**Spraying and cargo hexacopter: product brief**

**Who and why**
- A regional plant-protection service treats small, steep fields and brings supplies to crews that roads don't reach.
- It wants one battery hexacopter that sprays crops and sets cargo down from the hover.
- It buys by tender. Bids are compared on stated figures, and worn parts must be orderable singly for years.

**Work it must do**
- Carry 20 kg of cargo or 20 L of liquid.
- Hover for 8 minutes fully loaded, with thrust of at least 1.5 times the loaded weight.
- Spray 3 L/min in total.
- Lower cargo 18 m at 0.4 m/s or faster, and let go of it by remote command, even under load.
- Show the pilot the view from straight ahead to straight down.

**Size and mass**
- 28 kg ready to fly, with battery and cargo gear but no payload.
- Folds by hand into a 1.1 m cube, for a van.

**Duty and surroundings**
- Spray mist, rain, dust and farm chemicals. Units exposed to weather: IP65.
- Fully loaded touchdown at 1.4 m/s without lasting damage.
- The tank comes off for rinsing without tools.

**Must fit**
- The service's chargers, for 51.8 V packs.

**Safety**
- A lock-out on the aircraft for people working on it.
- One broken wire in the stop circuit must not cut power in flight.

**Volume, cost and maker**
- 120 a year.
- Maker's cost: 15,000 euros at most, with one battery.
- The maker is a light-machinery workshop. It can't lay up carbon fibre, and a small team assembles with hand tools.

The designer's answer:

## What 20 kg asks of six rotors

The brief allows 28 + 20 = 48 kg at take-off. My parts total comes to about 30 kg empty, and I size for 52 kg, or 510 N, which leaves nearly 2 kg in hand: 85 N per rotor.

A 762 mm propeller gives 75 N for 3.1 N m at 2,400 rpm. At 85 N it needs 3.5 N m at 2,555 rpm, so six take 5.6 kW. With motors and controllers at an assumed 85 %, that is 6.6 kW, or 127 A. A 51.8 V, 22 Ah pack holds 1,140 Wh; 80 % of it lasts 8.2 minutes. One of 28 Ah would last 10.5 minutes, but weighs 1.9 kg more.

Other cases that set sizes:
- full thrust: 145 N per rotor, 6 N m
- loaded touchdown at 1.4 m/s
- cargo, box and hook on the line: about 210 N

## Six arms that must fold past each other

| Choice | Taken | Rejected, and why |
|---|---|---|
| Rotor heights | Four high at the corners, two about 197 mm lower at the sides | All level: the folded corner arms would strike the side arms' inner tubes |
| Propeller | 762 mm, about 62 mm between neighbouring tips in plan | 610 mm: power rises by 762/610, and hover falls to about 6.6 minutes |
| Frame | Two 1.5 mm plates, 54 mm apart | One 3 mm plate: 108 N m on a 150 mm width is 480 MPa, above 6061's yield |
| Arm tube | 7075, 40 x 0.8 | Bought carbon, 1.5 wall: equal mass at 0.28 kg/m, but dearer, and poorer under rivets |

The cost limit decides the last row. Plain aluminium stock also suits a shop without lay-up.

Corner arms fold 123 degrees. The rear hinge pins lean 15 degrees, so the rear arms rise and cross above the front ones. Side arms fold 99 degrees forward, beneath them.

## Hinges that can't open in flight

At the corner socket's mouth, full thrust gives 145 x 0.654 = 95 N m. The tube's section modulus is 947 mm³, so it sees 100 MPa.

The leaning pin lets thrust work to fold the rear arms: 103 x sin 15° = 27 N m, or some 430 N at the catch. The catch hooks behind a nib whose edge lies 1.5 mm past the catch's pivot, so a load that bears at this edge pulls it shut. Spread over the whole 4.5 mm bite, it would turn the catch open with 430 x 0.75 = 320 N mm, against 26 x 20 = 520 N mm from the spring. A detent pin passes through socket and catch only when the hook is home.

Each side hinge is covered by a threaded collar. It wedges on one 1:10 cone that runs over both halves, and so takes out the play.

## Drives

| Axis | Needs | Has |
|---|---|---|
| Rotor, hover | 3.5 N m | 3.8 N m rated |
| Rotor, full thrust | 6 N m | 6 N m peak |
| Winch drum | 210 N x 30.75 mm = 6.5 N m | 9 N m rated |
| Hook jaw | 200 N x 0.3 x (10 + 2.5) mm = 0.75 N m | 1.2 N m peak |
| Spray disc, 1.5 L/min at 9,000 rpm | 0.025 kg/s x 0.033² x 942 = 0.026 N m | 0.03 N m rated |

The rotors are direct-drive outrunners. Two 6901 bearings carry each shaft, and a screwed washer below holds it against the lift.

## Spraying without a boom

A separate boom would be one more thing to fold. The side arms already reach 1.65 m across, so an atomiser hangs under each side motor. Twelve 1.2 mm jets feed each disc from a ring gallery, and sixty grooves lead the liquid to the rim's teeth. Two pumps of 2 L/min draw through a strainer and a flow meter.

Two straps hold the tank, and its outlet plugs into a sealed coupling. Once the push-fit level sensor is pulled out, it lifts off by hand. Four vents under the filler let trapped air out. Up to them the tank holds about 20.1 L.

## Cargo below the belly

The 60 mm drum takes the line in one layer, so torque stays constant. Gears drive a screw whose traveller lays the line. Several layers would shorten the drum, but the loaded line could wedge between lower turns.

The jaw's finger is concentric with its pivot, so the load can't turn it open. A self-locking worm servo moves it.

The traveller shifts 156 mm as the line runs out. At the end the load hangs 148 mm behind the middle: 31 N m, which the corner rotors trim with about 10 N each. The rear pair then need 95 N and 3.9 N m, just over their continuous rating, so the load shouldn't hang there for long. At the brief's 48 kg they need 78 + 10 = 88 N and 3.6 N m, so meeting the weight target brings them just under the rated 3.8 N m; motor heat at this load is still to be measured.

## Legs and landing

I estimate 360 N m at each leg root at 1.4 m/s. At the socket's mouth 593/661 of that remains, 323 N m. On a 30 x 1.2 tube (752 mm³) this is 430 MPa, against 503 at yield. The thin plates can't take such moments, so an I-beam milled from 7075 joins each left and right leg, and their moments cancel in it.

## Materials and processes at 120 a year

| Pieces | Material | Process, and what it asks |
|---|---|---|
| Hinge halves, leg sockets, leg beams | 7075 | Milled, the side hinges turned first; radii for the cutter |
| Motor bases, bells, saddles, winch cheeks | 6061 | Turned or milled |
| Arms, legs, skids | 7075 tube | Sawn, drilled in jigs |
| Centre plates | 6061 sheet | Laser cut; takes clinch nuts |
| Walls, spar, tray, bulkheads, box body | 5052 sheet | Laser cut, bent; relief at bends |
| Blades, 720 of each hand | PA6-GF30 | Injection moulded; cored neck |
| Pods, cowl, nose | ASA | Injection moulded; draft |
| Camera housing and yoke, spray heads, guards | PA12 | Printed in powder; no tool cost |
| Tank | HDPE | Rotationally moulded |
| Winch gears, traveller | Acetal | Hobbed or milled |

Motors' wound parts, bearings, controllers, battery, pumps, winch motor, servo, radars and avionics are bought.

## Power, leads and the stop circuit

Four 10 AWG leads a pole feed a hub board rated at 190 A. A loom runs inside each arm to an 80 A controller, coiled to give slack at the fold. Leads enter the bay through fitted seals.

The battery's breaker has two hold loops, each with its own button contact, leads and plugs. The button is the ground lock-out. If the breaker waited for both loops, a contact stuck shut would leave the aircraft live with the button pressed, so on the ground one open loop trips it. From lift-off to touchdown the flight controller inhibits both loops by a CAN message that it keeps renewing, so a broken wire in a loop can't cut the power. If the message stops, the closed loops still hold the breaker.

## Assembly and service

1. Set spar, root blocks and side walls on the lower plate; hang pump bay, winch and nose below.
2. Fit the electronics, arm roots, leg beams and end walls; close the upper plate.
3. Add legs, side arms and corner arms.
4. Fit hatches, tank, camera, cowl and battery, then hook and box.

Three screwed hatches under tank and battery open the bay with the upper plate in place. Hand tools do the assembly, with a hand press for bearings, dowels and clinch nuts, and a hand welder for the tank's neck and outlet.

## Check against the brief

The model below doesn't yet have a structure light enough for 28 kg, and this holds up its release.

| Target | Verdict |
|---|---|
| 20 kg or 20 L | Winch met by calculation; 20.1 L isn't assured, as 1 mm less inside height takes 341 x 301 x 1 mm³ = 0.1 L: the mould must be made taller by its scatter, and the volume confirmed by filling |
| 28 kg empty | **Missed**: about 30 kg, partly because plates and legs are aluminium and not carbon. The 22 Ah pack already saves about 9 x 6/28 = 1.9 kg against one of 28 Ah; another 2.3 kg must be found in the structure, without weakening the legs; bought carbon of equal thickness for plates and legs would save only about 0.8 kg of this, so the milled parts must be lightened too |
| 8 min hover | 10.5 x 22/28 = 8.2 min calculated at 52 kg, with little in hand; not shown until the assumed 85 % is measured and the draw of electronics and spray gear added; to be tested |
| Thrust 1.5 times weight | Met by calculation: 870/510 = 1.7 at 52 kg |
| 3 L/min | Pumps rated 4; flow and droplets to be tested |
| 18 m at 0.4 m/s | Met: 20.1 m, 0.52 m/s |
| Release under load | 0.75 of 1.2 N m; to be tested |
| Camera view | Met: 20 degrees up to 90 down |
| 1.1 m cube | Met: about 0.99 x 0.92 x 0.97 m, blades laid along the arms |
| IP65 | Not yet shown, and to be tested: all electrical units bought for the weather, from battery and pumps to GNSS antennas, are specified to IP65 or better, which may cost more; the bay and the pod lamps, which the workshop seals itself, must still pass a test with dust and water jets |
| Farm chemicals | Not shown: the tank is HDPE with FKM seals, but ASA shells, acrylic lenses and EPDM lead seals must be soaked in the service's products, and their material changed where they craze or swell |
| 1.4 m/s touchdown | 430 MPa estimated; drop test needed |
| Tank off without tools | Met: two straps and the level sensor come off by hand |
| 51.8 V chargers | Voltage met: 14 x 3.7 = 51.8 V. Plug, end-of-charge voltage and signals are open: the service must be asked for its chargers' data, and the pack ordered to match |
| Lock-out and stop circuit | Met by the circuit's logic: in flight, an open loop doesn't trip the breaker; on the ground either loop does, so one stuck contact doesn't defeat the button. To be tested with the pack |
| Worn parts singly | Met for blades, spray discs, pumps and catches; arm and leg tubes come bonded to their sockets. Supply for years still has to be agreed with the makers of bought and moulded parts |
| 15,000 euros | Not costed; stock tube, sheet frame and printed small parts serve it, but quotes and workshop hours must be added up before release |

Weak spots: full thrust uses all of the motor's peak torque and draws about 290 A, so it can last only seconds. At the pumps' full 2 L/min a disc at 9,000 rpm would need 0.034 N m, above its continuous rating, so above 1.7 L/min the flight controller holds it to 7,500 rpm, or 0.029 N m, with coarser drops. The legs have little reserve beyond the specified touchdown.

design.py (build123d, millimetres) builds the pieces and their assembly, and ends with product, the parts list, where each made piece names the folder of its shop programs. Its other words: bodies: what moves as one, the first standing still; joins: how the copies of a body hold; joints: a tree, each at 0 in the pose drawn; stops: copies that meet at the end of a range; couples: gears, screws, belts and cables; springs: their two ends; cables: drawn only; order: each copy with the way it comes from, and how far; show: about six seconds of the product at work; carries: the load of its use; yearly: how many are made in a year; spec: the ratings, loads, sizes and flows of such a product; drives: what moves each axis; tools: tool points with their payload; balances: it walks, flies, swims or balances. Part 1 of 6:

FILE: design.py
"""Spraying and cargo hexacopter of the 20 kg class. The nose points to -y; the skids stand on z = 0."""
from collections import defaultdict
from functools import cache
from math import asin, atan, atan2, cos, degrees, hypot, pi, radians, sin, tan

from build123d import *


# Threads and fasteners: every metal thread without a lock nut takes medium thread lock, but for the side collars
PITCH = {2: 0.4, 2.5: 0.45, 3: 0.5, 4: 0.7, 5: 0.8, 6: 1, 8: 1.25, 10: 1.5}
CLEAR = {2: 2.4, 2.5: 2.9, 3: 3.4, 4: 4.5, 5: 5.5, 6: 6.6, 8: 9}
PILOT = {2.2: 1.7, 2.9: 2.3}  # for thread-forming screws in nylon
CAP_HEAD = {2: (3.8, 1.5), 2.5: (4.5, 2), 3: (5.5, 2.5), 4: (7, 3), 5: (8.5, 4), 6: (10, 5)}  # ISO 4762: across, key
BUTTON_HEAD = {2.5: (4.7, 1.5), 3: (5.7, 2), 4: (7.6, 2.5), 5: (9.5, 3), 6: (10.5, 4)}  # ISO 7380: across, key
LOCK_NUT = {4: (7, 3.2, 5), 5: (8, 4.7, 6.2)}  # ISO 10511: flats, hexagon, whole height
BEARINGS = {"6901": (12, 24, 6, 15.8), "6802": (15, 24, 5, 17.9), "625": (5, 16, 5, 8.5)}  # bore, outside, width, inner ring
RIVET, RIVET_HOLE, RIVET_GRIP, LEG_RIVET_GRIP = 3.2, 3.3, 3.3, 3.7
CLINCH_HOLE, CLINCH_BODY = {3: 4.2, 4: 5.4}, {3: (6.3, 1.5), 4: (7.9, 2)}  # self-clinching nuts
GROMMETS = {12: (8, 16, 2), 20: (15, 24, 2), 30: (24, 37, 2.2)}  # hole: bore, flange, its thickness
THIN_LEAD, THICK_LEAD, LOOM_D = 3, 5, 8
SEAL_HOLE = {THIN_LEAD: 8, THICK_LEAD: 12, LOOM_D: 16}  # for a seal that grips one lead
GLUE_GAP, TUBE_GAP, BEARING_PRESS = 0.1, 0.3, 0.016  # drawn tube strays by 0.15 on its diameter; pressed bearing seats are N7
LEAD_IN, RUNNING = 0.4, 0.05
DRAFT = tan(radians(1))
SIGNS = (1, -1)
CORNERS = [(a, b) for a in SIGNS for b in SIGNS]
UP, DOWN, EAST, WEST, AFT, FORE = (0, 0, 1), (0, 0, -1), (1, 0, 0), (-1, 0, 0), (0, 1, 0), (0, -1, 0)
FOOT = (Align.CENTER, Align.CENTER, Align.MIN)
HANG = (Align.CENTER, Align.CENTER, Align.MAX)
ALONG_X = Plane((0, 0, 0), x_dir=AFT, z_dir=DOWN)  # for sections that are revolved about x
CUT, KEEP = Mode.SUBTRACT, Mode.INTERSECT


def polar(r, angle, about=(0, 0)):
    return about[0] + r * cos(radians(angle)), about[1] + r * sin(radians(angle))

# Rotor motor: heights from the underside of its base
NECK_D, NECK_H = 65, 14
MOTOR_BOLT_X, MOTOR_BOLT_Y = 14, 23.5  # four M4
MOTOR_BOLTS = [(a * MOTOR_BOLT_X, b * MOTOR_BOLT_Y) for a, b in CORNERS]
FLUTE_R, FLUTES = 7, [polar(35, a) for a in (27, 90, 153, 207, 270, 333)]
PHASE_D, PHASE_STEP, PHASE_AT, PHASE_WAY = 4, 4.2, 26.5, (15, 7)  # three 12 AWG leads, side by side in a slot
STATOR_SEAT, STATOR_D, STATOR_Z, STATOR_H, SLOTS, POLES = 32, 104, 27, 12, 24, 28
TOOTH_W, STATOR_YOKE, SPOKE_W = 4, (34.5, 37), 2
BEARING_LOW, BASE_H, BASE_RECESS, COLUMN_D = 9, 42, 43, 29
SHAFT_D, SHAFT_HEAD, SHAFT_THREAD, SHAFT_HOLLOW = 12, 18, 12, 31  # bearing 6901
SHAFT_DRAW = 0.6  # the shaft ends this far inside the lower bearing, so that the retaining screw clamps the rings
SPACER_D, SPACER_L = 15.4, BASE_H - BEARING_LOW - 2 * BEARINGS["6901"][2]
BELL_D, BELL_BORE, BELL_TOP, BELL_WEB, BELL_BOSS, MOTOR_H = 114.4, 112, 47, 1.6, 36, 57
CORNER_SKIRT, SIDE_SKIRT = 15, 6
RIM_GROOVE, RIM_GROOVE_DEPTH = (13, 14.5), 0.4  # round the side bells, below the magnets
BELL_VENT, BELL_VENTS = 30, [polar(37, 60 * k) for k in range(6)]
COVER_D, COVER_WALL, COVER_RIM, VANES = 110, 1.5, 52.5, 12

# Propeller, 762 across: 75 N at 2,400 rpm and 3.1 N m, 145 N at 3,350 rpm and 6 N m
PIVOT_AT, PIVOT_D, BLADE_L, EYE_R, EYE_H = 27, 6, 354, 13, 8
HUB_BASE, HUB_GAP, HUB_CAP, HUB_BLOCK = 10, 9, 3, (13, 18)
HUB_BOLTS = [(a * 7.5, b * 12) for a, b in CORNERS]
HUB_RELIEF, HUB_RELIEFS = 7.5, [(a * 17.5, b * 7) for a, b in CORNERS]
THRUST_WASHER, WAVE_WASHER, BLADE_BUSH = 0.5, 0.45, 13
CONING = 2
BLADE_ROWS = [  # from the pivot: station, leading edge, trailing edge, pitch, thickness
    (4, 12, -12, 0, 7.7), (11, 13, -13, 0, 8.2), (19, 13, -13, 0, 8.2), (34, 15, -16, 5, 7.4), (52, 20, -29, 15, 5.8), (74, 24, -42, 23.5, 4.7), (100, 25, -46, 23.5, 4.2), (130, 25, -45, 21.5, 3.8),
    (165, 24, -42, 19.5, 3.5), (200, 22, -38, 18, 3.2), (240, 19, -33, 16.5, 2.9), (280, 16, -28, 15, 2.6), (315, 13, -23, 13.5, 2.3), (338, 10, -19, 12.5, 2.1), (BLADE_L, 5, -15, 12, 1.8)]
AEROFOIL = [(0, 0), (0.012, 0.95), (0.3, 1.4), (0.7, 0.85), (0.988, 0.6), (1, 0)]  # Bezier points: along the chord, half thickness
NECK_SECTION = [(0, 0), (0.008, 1.65), (0.04, 0.775), (0.96, 0.775), (0.992, 1.65), (1, 0)]  # the neck is nearly square, for strength
NECK_BLEND = (19, 52)  # between these stations it turns into the aerofoil
NECK_CORES, CORE_END, CORE_W = [(5.5, -7.2, 0.4), (9, 0, 0.8), (5.5, 7.2, 1)], 40, 1.6  # grooves from below keep it from sinking: start, across, floor
BLADE_SWING = round(degrees(atan2(HUB_BLOCK[1], HUB_BLOCK[0] - PIVOT_AT) - asin(EYE_R / hypot(HUB_BLOCK[1], PIVOT_AT - HUB_BLOCK[0]))), 1)
SPINNER_D, SPINNER_H, SPINNER_SEAT = 32, 16, 2.2  # it seats on the heads of the hub's screws
SPINNER_STUD, SPINNER_THREAD = 29, 12  # M8, into the motor's shaft
TOMMY_D, TOMMY_Z = 3, 7  # for a bar, to undo the spinner

TUBE_D, TUBE_WALL = 40, 0.8
SADDLE_W, SADDLE_GAP = 56, 0.6  # on the tubes, the M4 screws are drawn to 1.2 N m
SADDLE_BOLTS = [(0, b * MOTOR_BOLT_Y) for b in SIGNS]
SADDLE_CROWN = TUBE_D / 2 - TUBE_WALL + RIVET_GRIP  # a rivet through the crown keeps each motor upright on its tube

# Corner arm: x runs outward from the hinge face, z along the hinge pin
ROOT_AT, ROOT_L, ARM_SWEEP, DIHEDRAL, ARM_L = (123.5, 247), 40, 48, 1.5, 710
ROOT_RIB, ROOT_WAIST, ROOT_PIN = 14, 18, 5
ROOT_BOLTS = [(a * ROOT_RIB, b * MOTOR_BOLT_Y) for a, b in CORNERS]
ROOT_STEPS = [(None, 22.5), (11, 19.5), (17, 14), (22, 7)]  # of the waist: from which y outward, and how high
FOLD, REAR_ROLL = 123, 15  # the rear pins lean, so that the folded arms cross one above the other
HINGE_Y, HINGE_PIN, LUG_R, FORK_R = 32, 8, 9, 10
KNUCKLE_L, KNUCKLE_H, WIRE_WAY = 14, 43, 35
ARM_ROLLS = {(a, b): 180 - REAR_ROLL * (b > 0) if a * b > 0 else REAR_ROLL * (b > 0) for a, b in CORNERS}  # each hinge pin lies outboard
KNUCKLE_HOLES = [(-b * ROOT_RIB - ROOT_L / 2 - KNUCKLE_L, (0, *polar(1, -90 - roll))) for (_, b), roll in ARM_ROLLS.items()]  # for the root's pin, one for each corner
SOCKET_D, SOCKET_L, SOCKET_BODY, SOCKET_FLOOR, FORK_GAP, FORK_H, FORK_RECESS = 45, 56, 22, 6, 45.2, 62, 4.5
SOCKET_RIVET, HINGE_PIN_BORE, HINGE_PIN_HOLLOW = 46, 4, 46
NIB_L, NIB_Y, NIB_H = 6, -32.5, 12  # the nib reaches 1.5 past the catch's pivot, so the arm's load pulls the hook shut
CATCH_AT, CATCH_PIN, CATCH_H, CATCH_TAIL, CATCH_OPEN = (14, -31), 4, 12, 50, 15
CATCH_BITE, CATCH_PLAY = 4.5, 0.03
SAFETY_AT, SAFETY_PIN, SAFETY_HOLE, SAFETY_GRIP, SAFETY_SEAT = (6, -31), 5, 5.1, 20, 9.8  # the pin goes through socket and catch only when the hook is home
SAFETY_PULL, BUNG_L = 30, 8
SPRING_AT, SPRING_D, SPRING_WIRE, SPRING_SEAT, SPRING_L, SPRING_FREE = 34, 8, 1.1, -21.5, 19, 24  # 26 N, which is 15 N at the tail

# Corner pod: about the point where motor and tube axes cross
POD_D, POD_LOW, POD_HIGH, POD_CROWN, POD_MOUTH, POD_WALL = 121, -29, 43, 51, 68, 1.5
POD_SPLIT, POD_TOWER, POD_SCREWS = -8, 34, [(-22, b * 45) for b in SIGNS]
POD_NECK = [(-38, 74, -31, 42, 15), (-72, 62, -35, 38, 14), (-126, 47, -23.5, 23.5, 12)]  # station, width, underside, top, facet
TUBE_PAST, LEAD_HOLE, LEAD_HOLE_AT = 20, 18, -28.5
POD_RIVETS, POD_WELL, POD_WELL_L = [(-120, 0), (-48, 0)], 8.2, 12  # the floor is riveted to the tube at both ends of its neck
POD_RIB, POD_RIB_Z = 0.8, -15  # across the outer boss; it cradles the tube, and the trough behind it has a drain
POD_RIVET_Z = TUBE_WALL - TUBE_D / 2 - RIVET_GRIP
CORNER_TUBE_HOLES = [(ARM_L + x - SOCKET_FLOOR, side, d) for x, side, d in (*((x, DOWN, RIVET_HOLE) for x, _ in POD_RIVETS), (LEAD_HOLE_AT, DOWN, LEAD_HOLE), (-MOTOR_BOLT_X, UP, RIVET_HOLE))] + [
    (SOCKET_RIVET - SOCKET_FLOOR, (0, *polar(1, roll)), RIVET_HOLE) for roll in ARM_ROLLS.values()]  # a rivet hole for each corner; the socket covers the others
NECK_SCREWS, NECK_WELL = [(-88, b * 24.5) for b in SIGNS], 6
LAMP_W, LAMP_H, LAMP_Z, LENS_AT, LENS_T, LAMP_FLOOR = 64, 13, 4, 48, 2, 42
LAMP_BOARD = (LAMP_W - 10, LAMP_H - 3)
CLAMP_L = 8
CAN_D, CAN_WALL, CAN_NECK, CAN_CEILING, CAN_H = 117, 1.2, 11, 14.5, 52
CAN_POCKET, CAN_PLATE, CAN_SINK, CAN_SINK_D, LOOM_WAY, LOOM_WAY_AT = 40, 2, 9.5, 7.5, 14, -24
LID_T, LID_FLOOR, LID_SPIGOT, LID_PLAY, LID_RING = 1.6, -1.7, 8, 0.2, 1.4
LID_PORT, LID_BOSS, LID_STUD, LID_DRAIN = 12, 6, 8, (0, 40)
LID_SCREWS, LID_SCREW_Z, INSERT_D, INSERT_L = [(*polar(1, 60 + 120 * k), 0) for k in range(3)], 4, 4, 4  # three M3 through the can's wall
ESC_L, ESC_W, ESC_H, ESC_FOOT, ESC_HOLES = 74, 30, 14, 4.5, [(a * 24, 0) for a in SIGNS]
CAN_THREADS = [(y, x) for x, y in ESC_HOLES]  # the controller lies across the arm, between the loom's way and the phases'

# Side arm: x runs outward from the hinge face
SIDE_SPAN, SIDE_Z, DROOP = 1650, 611.5, 6.7  # SIDE_Z: where the two arms' axes meet
SIDE_ROOT, SIDE_ROOT_L, SIDE_HINGE = 118, 62, 404  # along the arm from the middle
SIDE_L = SIDE_SPAN / 2 / cos(radians(DROOP)) - SIDE_HINGE
SIDE_ROOT_SCREWS, SIDE_ROOT_DOWELS, SIDE_ROOT_THREAD, SIDE_ROOT_RIVET, SIDE_ROOT_D = (98, 145), (110, 133), 15, 48, 44.6
FOOT_W, FOOT_TAIL, FOOT_LOW, FOOT_SLOPE, FOOT_DOWEL, FOOT_DOWEL_IN = 13, 32, 29, 50, 4, 6.7  # the tail reaches in over the loom
SIDE_ROLL = 10  # the pin leans, so that the folded motor passes under the front arm
LAND_D, LAND_L, PLUG_L, SLEEVE_D, SLEEVE_L = 47, 16, 13, 44, 90
CONE, SLEEVE_RIVET = 0.05, -70  # the collar wedges on one cone of 1 : 10 that runs over both halves
SIDE_PIN, SIDE_PIN_L, SIDE_PIN_Y, TONGUE_R, TONGUE_H, RELIEF = 6, 26, -16, 7, 12, 9.2
SIDE_WAY, SIDE_WAY_Y = 22, 8.5
FOLD_EDGE = LAND_D / 2 + SIDE_PIN_Y - CONE * RELIEF  # the outer half's relief stops on the inner half's cone
SIDE_FOLD = round(90 + degrees(atan(RELIEF / FOLD_EDGE) - asin((FOLD_EDGE + 2 * CONE * RELIEF) / hypot(RELIEF, FOLD_EDGE))), 1)
SLEEVE_HOLES = [(0, *polar(1, -90 - roll)) for roll in (SIDE_ROLL, 180 - SIDE_ROLL)]  # a rivet hole for either hand; the tee rest covers the other
COLLAR_D, COLLAR_L, COLLAR_THREAD, COLLAR_PITCH, COLLAR_TURNS, COLLAR_FLUTES = 54, 56, 45, 2, 14, 10
COLLAR_RIVET = COLLAR_L - LAND_L + COLLAR_PITCH * COLLAR_TURNS + 1.04 * RIVET  # its head stops the open collar
SIDE_SADDLE_L, SIDE_SADDLE_H = 42, 25.5
OUTER_TUBE_L = SIDE_L + SIDE_SADDLE_L / 2 - PLUG_L
ROD_SCREWS = SADDLE_BOLTS
END_CAP_D, END_CAP_L = 43, 27
SHOE_ENDS, SHOE_PLAY, SHOE_SEAT, SHOE_ESC, SHOE_SCREWS = (-77, 8), 0.1, -11.5, -45, (-55, 4)  # from the tube's end
SHOE_THREADS = [(x, 0) for x in SHOE_SCREWS] + [(SHOE_ESC + x, y) for x, y in ESC_HOLES]
INNER_TUBE_HOLES = [(x, DOWN, RIVET_HOLE) for x in (SIDE_ROOT_RIVET, SIDE_HINGE + SLEEVE_RIVET - SIDE_ROOT)]
OUTER_TUBE_HOLES = [(OUTER_TUBE_L + SHOE_SCREWS[0], DOWN, CLEAR[3]), (SIDE_L - PLUG_L, UP, RIVET_HOLE)] + [  # a rivet hole for either hand; the socket covers the other
    (COLLAR_RIVET - PLUG_L, (0, *polar(1, roll)), RIVET_HOLE) for roll in (SIDE_ROLL, 180 - SIDE_ROLL)]
HOSE_D, HOSE_CLIPS, HOSE_DROP = 8, (214, 522, 770), 30
STOW_AT, STOW_L, STOW_W, STOW_T, STOW_PLIES = 311, 74, 12, 2, 4  # 300 long, for a way of 370 round both folded arms

# Spray rod: heights from the underside of the clamp
ROD_D, ROD_SLEEVE, ROD_SLEEVE_L, ROD_TOP, ROD_L = 16, 30, 62, -22, 124
HEAD_D, HEAD_TOP, HEAD_LOW, SPRAY_FLANGE_D, SPRAY_FLANGE_H = 36, -118, -184, 55, 15
HEAD_SCREWS = [polar(15, a) for a in (90, 270)]
SPRAY_MOTOR_D, SPRAY_MOTOR_L, SPRAY_MOTOR_HOLES = 24, 30, 8
FEED_AT, GALLERY, GALLERY_Z, JET_D, JETS = 22, (20, 25), (-12, -7), 1.2, 12
DISC_D, DISC_H, DISC_GAP, DISC_FLAT = 66, 18, 3, 1.5
DISC_VANES, DISC_GROOVES, DISC_RIB, DISC_RIB_FROM, DISC_TOOTH = 12, 60, 0.8, 18, 1.5

LOWER_Z, PLATE_T, BAY_H = 646.5, 1.5, 54
BAY_Z = LOWER_Z + PLATE_T
UPPER_Z = BAY_Z + BAY_H
DECK_Z = UPPER_Z + PLATE_T
PLATE_X, PLATE_Y, PLATE_CORNER, TONGUE_X, TONGUE_Y = 158, 284, (241.5, 111), 50, -378
WALL_T, END_WALL_Y, END_WALL_L, TAB_L, END_TABS = 1, 276, 221, 24, (-60, 60)
SIDE_WALL_X, SIDE_WALL_L, WALL_FLANGE, WALL_FLANGE_Y, WALL_SCREW_IN, WALL_SCREW_Y = 153.5, 236.5, 18, (18, 196), 10.5, (30, 107, 184)
SPAR_T, SPAR_Y, SPAR_W, SPAR_L, SPAR_SCREWS = 2, -16, 26, 304, (-72, -28, 28, 72)
SPAR_HOLE, SPAR_HOLES = 30, (-118, -78, -39, 0, 39, 78, 118)
ROOT_BLOCK_W, ROOT_BLOCK_WEB, ROOT_BLOCK_HOLE = 12, 4, 22
DRAIN_D, DRAINS = 2, [(a * 130, b * 70) for a, b in CORNERS]

# Service hatches: screwed to standoffs, on sponge tape that is squeezed from 5 to 3.5
COVER_T, COVER_LAP, COVER_GAP, COVER_SEAL, COVER_SCREW_OUT, HATCH_R = 0.8, 12, 3.5, 5, 8.5, 4
HATCH_X, HATCH_WING, HATCH_BAR, HUB_HATCH_X = 124, (61, -186), 10, 88  # the deck cover has a wing on each side of the sump
DECK_HATCH, PLUG_HATCH, HUB_HATCH = (-89, -28), (21, 56), (104, 156)  # front, rear
COVER_SCREW_X = 44

# Landing gear
LEG_D, LEG_WALL, LEG_TOP_X, LEG_Y, LEG_SPLAY = 30, 1.2, 100, 208, 18.3
LEG_BOLTS, LEG_THREAD, LEG_TOE, LEG_LUG = (-21, 27), 12, 11.5, 9
LEG_POSTS = [LEG_TOP_X + x for x in LEG_BOLTS]
LEG_BEAM_W, LEG_BEAM_FLANGE, LEG_BEAM_WEB, LEG_BEAM_PANEL, LEG_POST_W, LEG_TOE_H = 10, 2.5, 1.5, 2.5, 14, 11
LEG_BEAM_HOLE, LEG_BEAM_HOLES, LEG_LOOM_X = 20, (-44, 0, 44), sum(LEG_POSTS) / 2
LEG_SOCKET_D, LEG_SOCKET_L, LEG_HEAD, LEG_LUG_LOW, LEG_SEAT = 35, 68, 25, 5, 14
SKID_D, SKID_L, SKID_CAP_D = 28, 652, 38
LEG_SPAN = (LOWER_Z - SKID_CAP_D / 2) / cos(radians(LEG_SPLAY))
TEE_SEAT, TEE_H, TEE_L, TEE_WALL, TEE_RIVET = 17, 58, 64, 2.3, 24
LEG_RIVETS = (LEG_SOCKET_L - 14, LEG_SPAN - TEE_H + 14)
LEG_HOLES = [(LEG_RIVETS[k] - LEG_SEAT, side, RIVET_HOLE) for k, side in ((0, FORE), (0, AFT), (1, DOWN))]
SKID_HOLES = [(SKID_L / 2 + b * (LEG_Y + TEE_RIVET), UP, RIVET_HOLE) for b in SIGNS]

# Cowl and nose
COWL_FRONT, COWL_REAR, COWL_W, COWL_FACE, COWL_LOW, COWL_BROW, COWL_TOP, COWL_R, COWL_WALL = -405, -246, 352, 232, 711, 846, 924, 15, 1.8
COWL_SCREW_Y, COWL_SCREW_Z, COWL_CHIN, COWL_TUCK = -262, (748, 888), 14, 14  # the lower edge tucks in by this angle
RADAR_W, RADAR_H, RADAR_Z, RADAR_EARS = 80, 56, 803, 48
ARCH_R, ARCH_Z = 54, 698
NOSE_ROWS = [(617, -372, 88, 110, -352), (632, -392, 101, 136, -366), (680, -410, 116, 154, -378), (683, -414.5, 119.8, 159.3, -380), (700.5, -415, 120, 160, -380)]  # height, front, its half width, cheek x and y
NOSE_WALL, NOSE_LID_T, NOSE_REAR, NOSE_REAR_X, NOSE_GAP, CAMERA_BAY_Y = 1.6, 1.5, -286, 72, 65, -388
NOSE_SCREWS, DRIVER_WAY = [(a * 38, y) for a in SIGNS for y in (-305, -362)], 7
FLOOD, FLOOD_X, FLOOD_Y, FLOOD_Z, FLOOD_LEAD_Y, FLOOD_SCREW_Y = 22, 59, -392, 609, -366, -357

# Tank, 20 L, and battery
TANK_W, TANK_FRONT, TANK_REAR, TANK_TOP, TANK_R, TANK_WALL = 346, -240, 66, 921, 22, 2.5
TANK_PLAY, SUMP_SEAL, SUMP_SQUEEZE = 4, 5, 2.2  # room for the moulding's scatter, which sponge rubber takes up
BULKHEAD_Y = (TANK_FRONT - TANK_PLAY, TANK_REAR + TANK_PLAY)
PAD_W, PAD_L, PAD_T = 12, 60, 10  # firm foam carries the floor, 4 or more above every screw head
DECK_PADS = [(a * 143, y, 90) for a in SIGNS for y in (-145, -68)] + [(a * 35, -208, 0) for a in SIGNS]  # x, y, angle
COVER_PADS = {"Deck cover": [(a * x, y, turn) for a in SIGNS for x, y, turn in ((60, -42, 0), (92, -140, 90))] + [(0, -88, 0)], "Plug cover": [(a * 60, 24, 0) for a in SIGNS], "Hub cover": []}
TANK_LOW = DECK_Z + PAD_T
SUMP_W, SUMP_L, SUMP_Y, SUMP_H, BEAD_Y = 80, 80, -150, 24, -20
FILLER_Y, FILLER_HOLE, FILLER_THREAD, FILLER_PITCH, FILLER_FLANGE, CAP_D, CAP_H = -100, 106, 98, 2, 3, 134, 11
FILLER_VENT, FILLER_VENTS = 4, 4  # through the neck's skirt; they let the air out from under the roof as the tank fills
OUTLET_HOLE, VENT_HOLE, LEVEL_HOLE, LEVEL_D, LEVEL_AT = 18, 6, 20, 16, (110, 10)
OUTLET_D, OUTLET_IN, COUPLING_D, SUCTION_Z = 10, 14, 16, LOWER_Z - 26  # the outlet plugs in, so the tank lifts out without tools
BULKHEAD_T, BULKHEAD_W, BULKHEAD_H, BULKHEAD_FOOT, BULKHEAD_SCREWS = 1.2, 338, 197, 22, (-75, 0, 75)
BULKHEAD_BAR, BULKHEAD_LIP, TANK_STRAP_X = 14, 9, 80
BATTERY, BATTERY_Y, TRAY_T, TRAY_H, TRAY_LIFT = (246, 146, 168), 166, 1, 96, 8
TRAY_SCREWS = [(a * 110, BATTERY_Y + b * 55) for a, b in CORNERS]
STRAP_Y, STRAP_W, STRAP_T = BATTERY_Y - 36, 25, 1.2
PLUG_W, PLUG_L_Y, PLUG_AT, PLUG_FLOAT = 56, 22, (0, BATTERY_Y + 20), 1.5
PLUG_SEAL, PLUG_SEAL_T = 4, 4

# Electronics
HUB_SIZE, HUB_AT, HUB_STAND = (170, 96), (0, 92), 10 - PLATE_T
HUB_HOLES = [(a * 79, b * 42) for a, b in CORNERS]
HUB_LUGS = [(x, y) for y in (33, 19) for x in (7.3, 20.7)]  # of either pole
HUB_PLUGS = {"rear": (62, 46), "front": (39, -46), "side": (83, -8), "converter": (-33, 43.4), "winch": (33, 43.4), "stop": (22, 44.5), "battery": (-22, 44.5), "pilot": (0, -44.5),
             "second stop": (13, 44.5), "second battery": (-12, 44.5), "payload": (-80.4, 14), "avionics": (80.4, 14), "radar": (81.5, 30), "switch": (58, -44.5)}
PAYLOAD_SIZE, PAYLOAD_AT = (64, 50), (-92, -102)
PAYLOAD_HOLES = [(a * 28, b * 21) for a, b in CORNERS]
PAYLOAD_PLUGS = {"feed": (-14, 20.4), "pumps": [(27.4, 6), (27.4, -7)], "floodlights": [(9, -21.5), (17, -21.5)], "deck": [(-19.5, -21.5), (-10.5, -21.5)]}
PILOT_SIZE, PILOT_AT, PILOT_PAD = (100, 56, 22), (0, -58), 5
RADIO_AT, CONVERTER_AT, AVIONICS_AT, UNIT_EARS, UNIT_EAR_H = (100, -86), (-114, 150), (118, 120), 30, 5  # screwed from below, and taken out by the hatches
DOWN_RADAR_Y = -262  # behind the nose, where it looks past the box
DOWN_RADAR_SCREWS = [(a * 64, DOWN_RADAR_Y) for a in SIGNS]
GNSS_AT, GNSS_EARS, GNSS_LEAN, GNSS_H = (76, 260), (-12, -32), 54, 210  # the heads stand above the battery, 260 apart
GNSS_SCREWS = [(a * (GNSS_AT[0] + x), GNSS_AT[1]) for a in SIGNS for x in GNSS_EARS]
SIDE_LEAD_AT, PUMP_LEAD_AT, WINCH_LEAD_AT, SWITCH_LEAD_AT, RADAR_LEAD_AT = (76, 30), (-50, -150), (33, 170), (58, 28), (44, -234)
LEVEL_LEAD_AT, GNSS_LEAD_X, NOSE_LEAD_Z = (110, 80), 24, 664
LOWER_LEADS = {THIN_LEAD: [SWITCH_LEAD_AT, RADAR_LEAD_AT], THICK_LEAD: [WINCH_LEAD_AT], LOOM_D: [(a * SIDE_LEAD_AT[0], SIDE_LEAD_AT[1]) for a in SIGNS]}
UPPER_LEADS = [(a * GNSS_LEAD_X, GNSS_AT[1]) for a in SIGNS] + [LEVEL_LEAD_AT]
PUMP_WAYS, NOSE_WAYS = [polar(3, 90 * k) for k in range(4)], [polar(3.6, 90 + 72 * k) for k in range(5)]  # in the seals that grip several thin leads
END_HOLE = 16  # takes the stop button behind, and the seal of the nose's leads in front

# Camera: about its tilt axis
CAMERA_AT = (0, -437, 656)
BEZEL_W, BEZEL_LOW, BEZEL_HIGH, BEZEL_Y, CAMERA_FRONT, CAMERA_BACK, CAMERA_W, CAMERA_H = 82, -38, 36, -26, -34, 20, 64, 56
WINDOW_W, WINDOW_H, WINDOW_Z, WINDOW_T = 62, 50, 3, 2
TILT_MOTOR_D, TILT_MOTOR_L, TILT_ROTOR_HOLES, TILT_STATOR_HOLES, TILT_BORE = 28, 14, 4.5, 8, 4  # the camera's lead runs through the hollow shaft
YOKE_X, YOKE_T, YOKE_BRIDGE, YOKE_TOP = 33, 5, 43, 61
CAMERA_LID_SCREWS = [(a * 18, b * 21) for a, b in ((1, 1), (-1, -1))]
DAMPERS, DAMPER_H, DAMPER_HOLE, DAMPER_PLATE = [(a * x, y) for a in SIGNS for x, y in ((43, -10), (25, 18))], 13, 6, 2.5
GIMBAL_FOOT = [(a * 24, -362) for a in SIGNS]
GIMBAL_POST, GIMBAL_POST_THREAD = 8, 10  # under the foot, two posts tie the plates' tongues together

# Winch: its drum lies along y, about its middle. The line hangs straight from the traveller; wound in, it is midway between the legs
WINCH_Y, LINE_Y, LINE_D, LINE_TURNS, DEAD_TURNS = 78, -86, 1.5, 104, 5
HOOK_Y = WINCH_Y + LINE_Y
DRUM_D, DRUM_WALL, DRUM_L, DRUM_FLANGE, DRUM_FLANGE_T, DRUM_HUB, DRUM_SPIGOT, DRUM_Z = 60, 1.5, 176, 68, 3, 24, 7, 575
LINE_R = (DRUM_D + LINE_D) / 2
DRUM_X = -LINE_R
DRUM_HOLES = [(DRUM_L - DRUM_SPIGOT - 2.5, (0, *polar(1, angle)), 3.3) for angle in (0, 15)]  # the line is tied through them
CHEEK_Y, CHEEK_T, CHEEK_LOW, EAR_X, EAR_H = 102, 8, 486, 66, 8
CHEEK_SEAT_PLAY = 0.02  # the drum's outer rings slide into the cheeks, with medium-strength retaining compound
WINCH_SCREWS = [(a * EAR_X, b * (CHEEK_Y + CHEEK_T / 2)) for a, b in CORNERS]
WINCH_MOTOR_D, WINCH_MOTOR_L, WINCH_SHAFT, WINCH_PILOT = 42, 128, 10, 25
KEY_W, KEYWAY_TO = 3, 6.4  # DIN 6885, 3 x 3 x 16
WINCH_BOLTS = [polar(17.5, 45 + 90 * k) for k in range(4)]
MODULE, DRUM_TEETH, SCREW_TEETH, GEAR_W, BACKLASH, GUIDE_ANGLE = 1, 72, 60, 6, 0.15, 313  # the gears only lay the line, with 0.1 N m
GUIDE_X, GUIDE_Z = polar(MODULE * (DRUM_TEETH + SCREW_TEETH) / 2, GUIDE_ANGLE, (DRUM_X, DRUM_Z))
GUIDE_ROD_X, GUIDE_ROD_D, TRAVELLER_L, TRAVELLER_H = -22, 6, 20, 15
FAIRLEAD_D, FAIRLEAD_H, FAIRLEAD_NECK, FAIRLEAD_NECK_L = 24, 22.5, 14, 5
THROAT_D, THROAT_R, THROAT_AT, LINE_LEAN = 3, 3, 6.5, 30  # up to this lean the line touches nothing but the throat
SWITCH_D, SWITCH_L, SWITCH_SUNK = 6.5, 18, 0.5  # its face lies behind the wall of the fairlead's cone
SWITCH_WAY = (cos(radians(LINE_LEAN)), 0, -sin(radians(LINE_LEAN)))  # square to that wall
GEAR_Y, GEAR_PIN, GEAR_PIN_AT, GEAR_SCREWS = DRUM_L / 2 + DRUM_FLANGE_T, 3, 5, [(a * 20, 0) for a in SIGNS]
BELLY_W, BELLY_T, BELLY_L, BELLY_H, LINE_SLOT = 186, 1, 224, 28, 40
BELLY_SCREWS = [(a * 16, b * (CHEEK_Y + CHEEK_T / 2)) for a, b in CORNERS]
DOCK_W, DOCK_LOW, DOCK_FRONT, DOCK_REAR, DOCK_WALL = 90, 440, -134, -56, 1.4
DOCK_SCREWS = [(a * 38, y) for a in SIGNS for y in (-104, -66)]

# Pump bay
PUMP_BOX_W, PUMP_BOX_Y, PUMP_BOX_WALL = 184, (-187, -115), 1.4
PUMP_BOX_SCREWS = [(a * 86, y) for a in SIGNS for y in (-181, -121)]
PUMP_DECK_W, PUMP_DECK_T, PUMP_DECK_Z, PUMP_DECK_GAP = 212, 1, 553, 21
GRILLE_H, GRILLE_SLOTS = 16, 6
PUMP_X, PUMP_Y, PUMP_Z, PUMP_D = 62, -151, 579, 42
CHAMBER_D, CHAMBER_R, SWASH = 13, 9, 6  # three chambers with a stroke of 1.9 give 0.75 mL a turn
PUMP_SCREWS = [(a * x, PUMP_Y + b * 25) for a in SIGNS for x, b in ((26, 1), (26, -1))]
STRAINER_AT, METER_Y, DRAIN_X, DECK_LEAD_AT = (116, -134), -151, -84, (-50, -126)
METER_SCREWS = [(a * x, y) for a in SIGNS for x, y in ((30, 0), (45, -25))]
DECK_LEAD_HOLE, SUCTION_D, STUB_D, STRAINER_PORT = 12, 12, 10, -52  # hose 12 x 8, tube 10 x 7

# Hook: about the jaw's pivot
HOOK_Z, STEM_D, STEM_TOP = 304, 10, 509
BALL_SEAT = (0, 0, THROAT_AT + (STEM_D / 2 / cos(radians(LINE_LEAN)) - THROAT_D / 2) / tan(radians(LINE_LEAN)))  # the centre of the stem's ball, home in the fairlead's cone
STEM_FOOT, STEM_PIN, STEM_PIN_Z = 16.2, 3, 20.5
JAW_T, JAW_IN, JAW_OUT, JAW_TIP, JAW_HUB, JAW_PIN, JAW_PRESS = 5, 10, 13.5, -140, 4.5, 5, 0.02
JAW_HEAD, JAW_HEAD_END, JAW_SET_SCREW, JAW_OPEN = 13, 14.6, 12, 90
HOOK_W, HOOK_L, HOOK_TOP, HOOK_ROOF, HOOK_CASE_T, HOOK_CASE_FRONT = 20, 16, 27, 15.2, 1.5, -40
KEEPER_X, KEEPER_LOW, POST_X = -5, -12.5, -7  # the finger passes between the keeper's cheeks, and stops under the post
POST_LOW = polar((JAW_IN + JAW_OUT) / 2, JAW_TIP)[1] + (JAW_OUT - JAW_IN) / 2
SERVO_W, SERVO_Z, SERVO_FACE, SERVO_Y, SERVO_BACK, SERVO_HOLES = 15, (-8, 22), 15.6, 26, 47.6, (-11.3, 25.3)
SERVO_SHAFT, SERVO_FLAT = 6, 2.5

# Cargo box
BOX_W, BOX_L, BOX_LOW, BOX_TOP, BOX_T, PANEL_T, BOX_FLANGE = 394, 220, 77, 281, 0.8, 0.6, 25
BOX_RIVET, BOX_RIVET_HOLE = 2.4, 2.5
TUB_RIVETS = [(a * x, z) for a in SIGNS for x, z in ((187, 88), (187, 96), (187, 104), (180, 263), (180, 272), (68, 86), (68, 95))]
BEAM_RIVETS = [(a * 65, 272) for a in SIGNS]
BADGE_W, BADGE_LOW, BADGE_TOP = 142, 182, 268
BADGE_RIVETS = [(a * 65, z) for a in SIGNS for z in (262, 188)]
TAG_W, TAG_H, TAG_Z = 68, 54, 125
BEAM_T, BEAM_W, BEAM_END, BEAM_H = 1.2, 50, 146, 25
EYE_T, EYE_W, EYE_FOOT, EYE_HOLE, BOX_SWING = 2, 15, 22, 8, 14
EYE_Z = HOOK_Z - JAW_IN - (EYE_HOLE ** 2 - JAW_T ** 2) ** 0.5 / 2  # its round hole rests on the finger's two edges
EYE_RIVETS = [(10, 0), (17.5, 0)]
BACKING_T, BACKING_L = 3, 40  # a plate between the eye's foot and the beam carries the pull out to the beam's sides
TOP_T, TOP_H, TOP_SCREW_Y = 1, 48, BOX_L / 2 - 9
TOP_SLOT, TOP_SLOT_R = ((-HOOK_W / 2 - 4, EYE_FOOT), (HOOK_CASE_FRONT - 2, SERVO_BACK + 1)), 6.5  # under the hook; the beam closes it

FRONT_BLADES, REAR_BLADES, SIDE_BLADES = 16, -45, 46
COIL_R, COIL_STEP = 14.5, 27.5
ROTOR_RPM, DISC_RPM, PUMP_RPM, WINCH_RPM = 3800, 15000, 3000, 160

# Materials and finishes
AL6061, AL7075, AL5052, NYLON, ACETAL = "aluminium 6061-T6", "aluminium 7075-T6", "aluminium 5052-H32", "PA12", "acetal (POM)"
SS303, SS304, SS420 = "stainless steel 303", "stainless steel 304", "stainless steel 420"
BLACK, CARBON, GRAPHITE, OLIVE = "#26272b anodised", "#2c2d31 anodised", "#3d3f42 anodised", "#4e5040 anodised"
GREY, SILVER = "#7d7e83 anodised", "#a6a8ad anodised"
DARK, MID_GREY, PALE, COWL_GREY, BOX_OLIVE = "#323335 plastic", "#5c5d61 plastic", "#aeb0b6 plastic", "#a9adb9 plastic", "#5b5e48 paint"
STANDARDS = {"Cap screw": "ISO4762", "Button screw": "ISO7380", "Set screw": "ISO4026", "Tapping screw": "TAPPING", "Lock nut": "ISO10511", "Dowel": "ISO2338"}


# ---------------------------------------------------------------- features

def spot(at, way=UP):
    """A place whose z axis points along way."""
    return Plane(at, z_dir=way).location


def pad(xs, ys, zs, mode=Mode.ADD):
    """A block between two x, two y and two z."""
    with Locations(tuple((a + b) / 2 for a, b in (xs, ys, zs))):
        Box(*(abs(b - a) for a, b in (xs, ys, zs)), mode=mode)


def boss(points, d, length, way=UP, mode=Mode.ADD):
    with Locations(*(spot(p, way) for p in points)):
        Cylinder(d / 2, length, align=FOOT, mode=mode)


def peg(points, d, length, way=UP, mode=Mode.ADD):
    """A moulded boss, d across at its root."""
    with Locations(*(spot(p, way) for p in points)):
        Cone(d / 2, d / 2 - DRAFT * length, length, align=FOOT, mode=mode)


def drill(points, d, depth, way=DOWN):
    boss(points, d, depth, way, CUT)


def tap(points, d, depth, way=DOWN):
    """A blind tapped hole; its core goes three pitches deeper."""
    drill(points, d, depth, way)
    drill(points, d - PITCH[d], depth + 3 * PITCH[d], way)


def spin(*section, mode=Mode.ADD, at=Plane.XZ):
    """Revolves a half section of (radius, height) about the plane's upright axis."""
    with BuildSketch(at) as half:
        Polygon(*section, align=None)
    revolve(half.sketch, Axis(at.origin, at.y_dir), mode=mode)


def belt(*circles):
    """The outline drawn tight round circles (x, y, radius), listed anticlockwise."""
    runs = []
    for (ax, ay, ar), (bx, by, br) in zip(circles, circles[1:] + circles[:1]):
        out = degrees(atan2(by - ay, bx - ax) + asin((ar - br) / hypot(bx - ax, by - ay))) - 90
        runs.append((polar(ar, out, (ax, ay)), polar(br, out, (bx, by)), out))
    edges = []
    for (a, b, out), (c, _, then), (x, y, r) in zip(runs, runs[1:] + runs[:1], circles[1:] + circles[:1]):
        edges += [Edge.make_line(a, b), Edge.make_three_point_arc(b, polar(r, out + (then - out) % 360 / 2, (x, y)), c)]
    return Face(Wire(edges))


def corners_at(sketch, *points):
    """The sketch's corners nearest to the points."""
    return [min(sketch.vertices(), key=lambda v: hypot(v.X - x, v.Y - y)) for x, y in points]


def octagon(width, low, high, cut):
    w = width / 2
    return [(w - cut, low), (w, low + cut), (w, high - cut), (w - cut, high), (cut - w, high), (-w, high - cut), (-w, low + cut), (cut - w, low)]


def both_sides(*half):
    """An outline from its right half."""
    return [*half, *((-x, y) for x, y in reversed(half))]


def flange(corner, out, up, width, sheet, height):
    """A square bend and its leg. corner: the middle of the outer corner line; height: over the outer face."""
    r = bend_radius(sheet)
    with BuildSketch(Plane(corner, x_dir=out, z_dir=Vector(out).cross(Vector(up)))) as section:
        with BuildLine():
            RadiusArc((-r - sheet, 0), (0, r + sheet), -r - sheet)
            Polyline((0, r + sheet), (0, height), (-sheet, height), (-sheet, r + sheet))
            RadiusArc((-sheet, r + sheet), (-r - sheet, sheet), r)
            Line((-r - sheet, sheet), (-r - sheet, 0))
        make_face()
    extrude(section.sketch, width / 2, both=True)


def bend_radius(sheet):
    return max(sheet, 1)


def bend_room(sheet):
    return sheet + bend_radius(sheet)


# ---------------------------------------------------------------- standard parts

def key_socket(flats, top, depth):
    with BuildSketch(Plane.XY.offset(top)) as hexagon:
        RegularPolygon(flats / 2, 6, major_radius=False)
    extrude(hexagon.sketch, -depth, mode=CUT)


def shank(d, length):
    return [(0, -length), (0.38 * d, -length), (d / 2, 0.12 * d - length), (d / 2, 0)]


def make_cap_screw(d, length):
    head, key = CAP_HEAD[d]
    with BuildPart() as screw:
        spin(*shank(d, length), (head / 2, 0), (head / 2, 0.9 * d), (0.45 * head, d), (0, d))
        key_socket(key, d, 0.55 * d)
    return screw.part


def make_button_screw(d, length):
    head, key = BUTTON_HEAD[d]
    with BuildPart() as screw:
        with BuildSketch(Plane.XZ):
            with BuildLine():
                Polyline((0.38 * d, 0.55 * d), (0, 0.55 * d), *shank(d, length), (head / 2, 0), (head / 2, 0.08 * d))
                RadiusArc((head / 2, 0.08 * d), (0.38 * d, 0.55 * d), -1.2 * d)
            make_face()
        revolve(axis=Axis.Z)
        key_socket(key, 0.55 * d, 0.33 * d)
    return screw.part


def make_tapping_screw(d, length):
    with BuildPart() as screw:
        spin((0, -length), (0.1 * d, -length), (d / 2, 0.8 * d - length), (d / 2, 0), (0.95 * d, 0), (0.95 * d, 0.48 * d), (0.62 * d, 0.83 * d), (0, 0.83 * d))
        for wide, long in ((0.1 * d, 0.5 * d), (0.5 * d, 0.1 * d)):
            pad((-wide, wide), (-long, long), (0.4 * d, d), CUT)
    return screw.part


def make_set_screw(d, length):
    with BuildPart() as screw:
        spin(*shank(d, length), (0, 0))
        key_socket(d / 2, 0, d / 2)
    return screw.part


def make_lock_nut(d):
    flats, hexagon, height = LOCK_NUT[d]
    with BuildPart() as nut:
        with BuildSketch():
            RegularPolygon(flats / 2, 6, major_radius=False)
        extrude(amount=hexagon)
        spin((0, hexagon), (0.47 * flats, hexagon), (0.4 * flats, height), (0, height))
        drill([(0, 0, height)], d, height)
    return nut.part


def make_ring(bore, outside, height):
    with BuildPart() as ring:
        Cylinder(outside / 2, height, align=FOOT)
        drill([(0, 0, height)], bore, height)
    return ring.part


def make_inner_ring(size):
    bore, _, width, shoulder = BEARINGS[size]
    return make_ring(bore, shoulder, width)


def make_outer_ring(size):
    _, outside, width, shoulder = BEARINGS[size]
    seal, rim = shoulder / 2 + 0.1, outside / 2 - 1.8
    with BuildPart() as ring:
        spin((seal, 0.3), (rim, 0.3), (rim, 0), (outside / 2, 0), (outside / 2, width), (rim, width), (rim, width - 0.3), (seal, width - 0.3))
    return ring.part


def make_dowel(d, length):
    with BuildPart() as dowel:
        Cylinder(d / 2, length, align=FOOT)
        chamfer(dowel.edges().filter_by(GeomType.CIRCLE), 0.1 * d)
    return dowel.part


def make_flanged_bush(bore, length, collar):
    with BuildPart() as bush:
        spin((bore / 2, 1), (collar / 2, 1), (collar / 2, 0), (bore / 2 + 1, 0), (bore / 2 + 1, 1.8 - length), (bore / 2 + 0.7, 1 - length), (bore / 2, 1 - length))
    return bush.part


def make_blind_rivet(d, grip):
    """As set: the head above z = 0, the swollen end behind the grip."""
    with BuildPart() as rivet:
        spin((0, 0.1 * d), (0.3 * d, 0.1 * d), (0.3 * d, 0.4 * d), (0.68 * d, 0.33 * d), (1.04 * d, 0.14 * d), (1.04 * d, 0), (d / 2, 0), (d / 2, -grip),
             (0.72 * d, -grip - 0.4 * d), (0.54 * d, -grip - d), (0, -grip - d))
    return rivet.part


def make_clinch_nut(d):
    shank, (across, height) = CLINCH_HOLE[d] / 2, CLINCH_BODY[d]
    with BuildPart() as nut:
        spin((d / 2, -0.9), (shank, -0.9), (shank, 0), (across / 2, 0), (across / 2, height), (d / 2, height))
    return nut.part


def make_e_clip():
    with BuildPart() as clip:
        with BuildSketch():
            Circle(6)
            Circle(3, mode=CUT)
            with Locations((6, 0)):
                Rectangle(12, 5.2, mode=CUT)
        extrude(amount=0.7)
    return clip.part


def make_grommet(hole, sheet, sizes=None):
    """The sheet lies on z = 0."""
    bore, across, t = sizes or GROMMETS[hole]
    r, lip = hole / 2, across / 2
    with BuildPart() as grommet:
        spin((bore / 2, -t), (lip - 1.5, -t), (lip, -0.5), (lip, 0), (r, 0), (r, sheet), (lip, sheet), (lip, sheet + t - 1), (lip - 1, sheet + t), (bore / 2, sheet + t))
    return grommet.part


def make_lead_seal(hole, sheet, lead, ways=((0, 0),)):
    """A closed grommet, as the leads stretch it. Its cone is pushed through the sheet, which lies on z = 0."""
    r, lip = hole / 2, hole / 2 + 2
    with BuildPart() as seal:
        spin((0, -3), (r - 0.5, -3), (r + 0.8, -0.8), (r + 0.8, 0), (r, 0), (r, sheet), (lip, sheet), (lip, sheet + 1), (lip - 1, sheet + 2), (0, sheet + 2))
        drill(on(ways, -hole), lead, 2 * hole, UP)
    return seal.part


def make_standoff(length):
    """Self-clinching, M3; it stands on the sheet's far face."""
    return make_ring(3, CLINCH_HOLE[3], length)

def make_insert():
    with BuildPart() as insert:
        Cylinder(INSERT_D / 2, INSERT_L, align=HANG)
        drill([(0, 0, 0)], 3, INSERT_L)
    return insert.part


def make_o_ring(bore, cord):
    with BuildPart() as ring:
        Torus((bore + cord) / 2, cord / 2)
    return ring.part


# ---------------------------------------------------------------- rotor motor

def phase_way(x, z, less=0):
    """The slot for a motor's three leads."""
    with BuildSketch(Plane.XY.offset(z), mode=Mode.PRIVATE) as way:
        with Locations((x, 0)):
            SlotOverall(*(size - less for size in PHASE_WAY), rotation=90)
    return way.sketch


def make_lead_bush():
    with BuildPart() as bush:
        extrude(phase_way(0, 0, GLUE_GAP), NECK_H)
        extrude(phase_way(0, 0, 2.2), NECK_H, mode=CUT)
    return bush.part


def make_motor_base():
    _, seat, width, _ = BEARINGS["6901"]
    r = (seat - BEARING_PRESS) / 2
    with BuildPart() as base:
        spin((BASE_RECESS / 2, 0), (NECK_D / 2, 0), (NECK_D / 2, NECK_H), (COLUMN_D / 2, NECK_H), (COLUMN_D / 2, STATOR_Z - 2), (17.5, STATOR_Z - 2), (17.5, STATOR_Z),
             (STATOR_SEAT / 2, STATOR_Z), (STATOR_SEAT / 2, BASE_H - 0.6),
             (STATOR_SEAT / 2 - 0.6, BASE_H), (r + LEAD_IN, BASE_H), (r, BASE_H - LEAD_IN), (r, BASE_H - width), (r - 1, BASE_H - width), (r - 1, BEARING_LOW + width),
             (r, BEARING_LOW + width), (r, BEARING_LOW + LEAD_IN), (r + LEAD_IN, BEARING_LOW), (BASE_RECESS / 2, BEARING_LOW))
        drill([(x, y, NECK_H) for x, y in FLUTES], 2 * FLUTE_R, NECK_H)
        drill([(x, y, NECK_H) for x, y in MOTOR_BOLTS], 4, NECK_H)
        for a in SIGNS:  # the second slot lets air up to the windings
            extrude(phase_way(a * PHASE_AT, 0), NECK_H, mode=CUT)
    return base.part


def make_stator_core():
    """Laminations: the teeth stand on a thin yoke, which six spokes carry."""
    inside, outside = STATOR_YOKE
    with BuildPart() as core:
        with BuildSketch():
            Circle(outside)
            Circle(inside, mode=CUT)
            with PolarLocations(44, SLOTS):
                Rectangle(16, TOOTH_W)
            with PolarLocations(STATOR_D / 2 - 0.6, SLOTS):
                Rectangle(2, 11)
            with PolarLocations(26, 6, start_angle=30):
                Rectangle(18, SPOKE_W)
            Circle(STATOR_SEAT / 2 + SPOKE_W)
            Circle(STATOR_D / 2, mode=KEEP)
            Circle(STATOR_SEAT / 2 + GLUE_GAP / 4, mode=CUT)
        extrude(amount=STATOR_H)
    return core.part


def make_winding():
    with BuildPart() as coil:
        with BuildSketch(Plane.YZ.offset(38)):
            with Locations((0, STATOR_H / 2)):
                RectangleRounded(TOOTH_W + 4.4, STATOR_H + 6, 3)
                Rectangle(TOOTH_W, STATOR_H, mode=CUT)
        extrude(amount=12)
    with BuildPart() as winding:
        with PolarLocations(0, SLOTS):
            add(coil.part)
        spin((36, -2.5), (39, -2.5), (39, -1), (36, -1))  # star point and phase links
    return winding.part


def make_magnet_ring():
    with BuildPart() as ring:
        with BuildSketch():
            Circle((BELL_BORE - GLUE_GAP) / 2)
            Circle(STATOR_D / 2 + 2.4, mode=CUT)
            with PolarLocations(STATOR_D / 2 + 1.6, POLES):
                Rectangle(2.2, 9.5)
        extrude(amount=STATOR_H + 2)
    return ring.part


def make_bell(skirt):
    ceiling, stop, r = BELL_TOP - BELL_WEB, STATOR_Z + STATOR_H + 1, BELL_BORE / 2
    with BuildPart() as bell:
        spin((SHAFT_D / 2, ceiling), (r - 1.2, ceiling), (r - 1.2, stop), (r, stop), (r, skirt + LEAD_IN), (r + LEAD_IN, skirt),
             (BELL_D / 2, skirt), (BELL_D / 2, BELL_TOP - 1), (BELL_D / 2 - 1, BELL_TOP), (BELL_BOSS / 2, BELL_TOP), (BELL_BOSS / 2, MOTOR_H), (SHAFT_D / 2, MOTOR_H))
        drill([(x, y, BELL_TOP) for x, y in BELL_VENTS], BELL_VENT, BELL_WEB)
        drill([(x, y, MOTOR_H) for x, y in HUB_BOLTS], 4, MOTOR_H - ceiling)
    return bell.part


def make_corner_bell():
    return make_bell(CORNER_SKIRT)


def make_side_bell():
    (low, high), r = RIM_GROOVE, BELL_D / 2
    with BuildPart() as bell:
        add(make_bell(SIDE_SKIRT))
        spin((r - RIM_GROOVE_DEPTH, low), (r, low), (r, high), (r - RIM_GROOVE_DEPTH, high), mode=CUT)
    return bell.part


def make_bell_spacer():
    return make_ring(SHAFT_D + 0.1, SPACER_D, BELL_TOP - BELL_WEB - BASE_H)


def make_bearing_spacer():
    """Between the inner rings, so that the retaining screw doesn't clamp through the balls."""
    return make_ring(SHAFT_D + 0.1, SPACER_D, SPACER_L)


def make_motor_shaft():
    r, tight, low = SHAFT_D / 2, SHAFT_D / 2 + 0.02, BEARING_LOW + SHAFT_DRAW
    with BuildPart() as shaft:
        spin((0, low), (r - LEAD_IN, low), (r, low + LEAD_IN), (r, BASE_H + 3), (tight, BASE_H + 3.5), (tight, MOTOR_H), (SHAFT_HEAD / 2, MOTOR_H),
             (SHAFT_HEAD / 2, MOTOR_H + 1.6), (SHAFT_HEAD / 2 - LEAD_IN, MOTOR_H + 2), (0, MOTOR_H + 2))
        tap([(0, 0, low)], 5, 10, UP)
        tap([(0, 0, MOTOR_H + 2)], 8, SHAFT_THREAD)
        drill([(0, 0, MOTOR_H + 2)], 8 - PITCH[8], SHAFT_HOLLOW)
    return shaft.part


def make_motor_cover():
    """Rain cover whose vanes draw air up through the windings."""
    hole, rim = (BELL_BOSS + 2 * GLUE_GAP) / 2, COVER_D / 2
    with BuildPart() as cover:
        with PolarLocations(rim - 7.5, VANES):
            with Locations((0, 0, BELL_TOP)):
                Wedge(14, 9, 1.4, -0.15, -0.15, 14.15, 1.55, rotation=(90, 0, 0), align=(Align.CENTER, Align.MIN, Align.CENTER))
        spin((41, MOTOR_H - 0.7), (rim + 2, COVER_RIM - 1.3), (rim + 2, MOTOR_H + 2), (41, MOTOR_H + 2), mode=CUT)
        spin((hole, MOTOR_H), (41, MOTOR_H), (rim, COVER_RIM), (rim, COVER_RIM - COVER_WALL), (41, MOTOR_H - COVER_WALL), (hole + 1.5, MOTOR_H - COVER_WALL),
             (hole + 1.4, MOTOR_H - 3), (hole, MOTOR_H - 3))
    return cover.part


# ---------------------------------------------------------------- propeller

def hub_outline():
    x, y = HUB_BLOCK
    return belt((PIVOT_AT, 0, 9), (x - 2, y - 2, 2), (2 - x, y - 2, 2), (-PIVOT_AT, 0, 9), (2 - x, 2 - y, 2), (x - 2, 2 - y, 2))


def make_propeller_hub():
    top = HUB_BASE + HUB_GAP
    with BuildPart() as hub:
        extrude(hub_outline(), top)
        for a in SIGNS:  # the blades' necks stop against the block between
            pad((a * HUB_BLOCK[0], a * 40), (-20, 20), (HUB_BASE, top), CUT)
        drill([(0, 0, top)], SHAFT_HEAD + 0.1, top)
        drill([(x, y, top) for x, y in HUB_BOLTS], CLEAR[4], top)
        drill([(a * PIVOT_AT, 0, HUB_BASE) for a in SIGNS], 5, HUB_BASE)
        drill(on(HUB_RELIEFS, HUB_BASE), HUB_RELIEF, HUB_BASE)
    return hub.part


def make_hub_cap():
    with BuildPart() as cap:
        extrude(hub_outline(), HUB_CAP)
        drill([(x, y, HUB_CAP) for x, y in HUB_BOLTS], CLEAR[4], HUB_CAP)
        drill([(a * PIVOT_AT, 0, HUB_CAP) for a in SIGNS], PIVOT_D + RUNNING, HUB_CAP)
        drill([(0, 0, HUB_CAP)], CLEAR[8], HUB_CAP)
    return cap.part


def make_shoulder_screw():
    """ISO 7379, 6 x 12, M5."""
    length = HUB_GAP + HUB_CAP
    with BuildPart() as screw:
        spin(*shank(5, 9.5), (PIVOT_D / 2 - 0.01, 0), (PIVOT_D / 2 - 0.01, length), (5, length), (5, length + 4), (4.5, length + 4.5), (0, length + 4.5))
        key_socket(3, length + 4.5, 2.5)
    return screw.part


def chord_height(row, y):
    """Height of a blade's chord line: it cones upward, and is pitched about its front tenth."""
    station, lead, _, pitch, _ = row
    return max(station - 34, 0) * tan(radians(CONING)) + (y - 0.7 * lead) * tan(radians(pitch))


def aerofoil(row, hand):
    station, lead, trail, pitch, thick = row
    camber = min(pitch, 8) * (lead - trail) / 200
    blend, skins = min(max((station - NECK_BLEND[0]) / (NECK_BLEND[1] - NECK_BLEND[0]), 0), 1), []
    for side in SIGNS:
        points = []
        for neck, foil in zip(NECK_SECTION, AEROFOIL):
            u, h = (a + blend * (b - a) for a, b in zip(neck, foil))
            y = lead + u * (trail - lead)
            points.append((station, hand * y, chord_height(row, y) + 4 * u * (1 - u) * camber + side * h * thick / 2))
        skins.append(Edge.make_bezier(*points))
    return Wire(skins)


def neck_cores(hand):
    with BuildPart(mode=Mode.PRIVATE) as cores:
        for start, y, floor in NECK_CORES:
            with BuildSketch(Plane.XY.offset(floor)):
                with Locations(((start + CORE_END) / 2, hand * y)):
                    SlotOverall(CORE_END - start, CORE_W)
            extrude(amount=-EYE_H, taper=-1)
    return cores.part


def make_blade(hand):
    """hand 1 turns anticlockwise, seen from above."""
    with BuildPart() as blade:
        add(Solid.make_loft([aerofoil(row, hand) for row in BLADE_ROWS]))
        spin((0, -EYE_H / 2), (EYE_R - 0.2, -EYE_H / 2), (EYE_R - 0.1, 0.1), (EYE_R - 0.2, EYE_H / 2), (0, EYE_H / 2))
        drill([(0, 0, EYE_H)], BLADE_BUSH + 2 * GLUE_GAP, 2 * EYE_H)
        add(neck_cores(hand), mode=CUT)
    return blade.part


def make_blade_bush():
    """Bonded in a blade's eye; it spreads the pivot's load on the nylon."""
    return make_ring(PIVOT_D + RUNNING, BLADE_BUSH, EYE_H)


def make_blade_ccw():
    return make_blade(1)


def make_blade_cw():
    return make_blade(-1)


def make_spinner():
    with BuildPart() as spinner:
        with BuildSketch(Plane.XZ):
            with BuildLine():
                Polyline((0, SPINNER_H), (0, -SPINNER_STUD), (3.2, -SPINNER_STUD), (4, 0.8 - SPINNER_STUD), (4, SPINNER_SEAT), (SPINNER_D / 2, SPINNER_SEAT), (SPINNER_D / 2, 4), (5, SPINNER_H - 2))
                RadiusArc((5, SPINNER_H - 2), (0, SPINNER_H), -7.25)
            make_face()
        revolve(axis=Axis.Z)
        drill([(-SPINNER_D / 2, 0, TOMMY_Z)], TOMMY_D, SPINNER_D, EAST)
    return spinner.part


# ---------------------------------------------------------------- tubes and their clamps

def make_tube(d, length, holes, wall=TUBE_WALL):
    """Along x from 0; holes: (station, the side that it is drilled from, diameter)."""
    with BuildPart() as tube:
        boss([(0, 0, 0)], d, length, EAST)
        drill([(0, 0, 0)], d - 2 * wall, length, EAST)
        for x, side, hole in holes:
            drill([(x, 0, 0)], hole, d, side)
    return tube.part
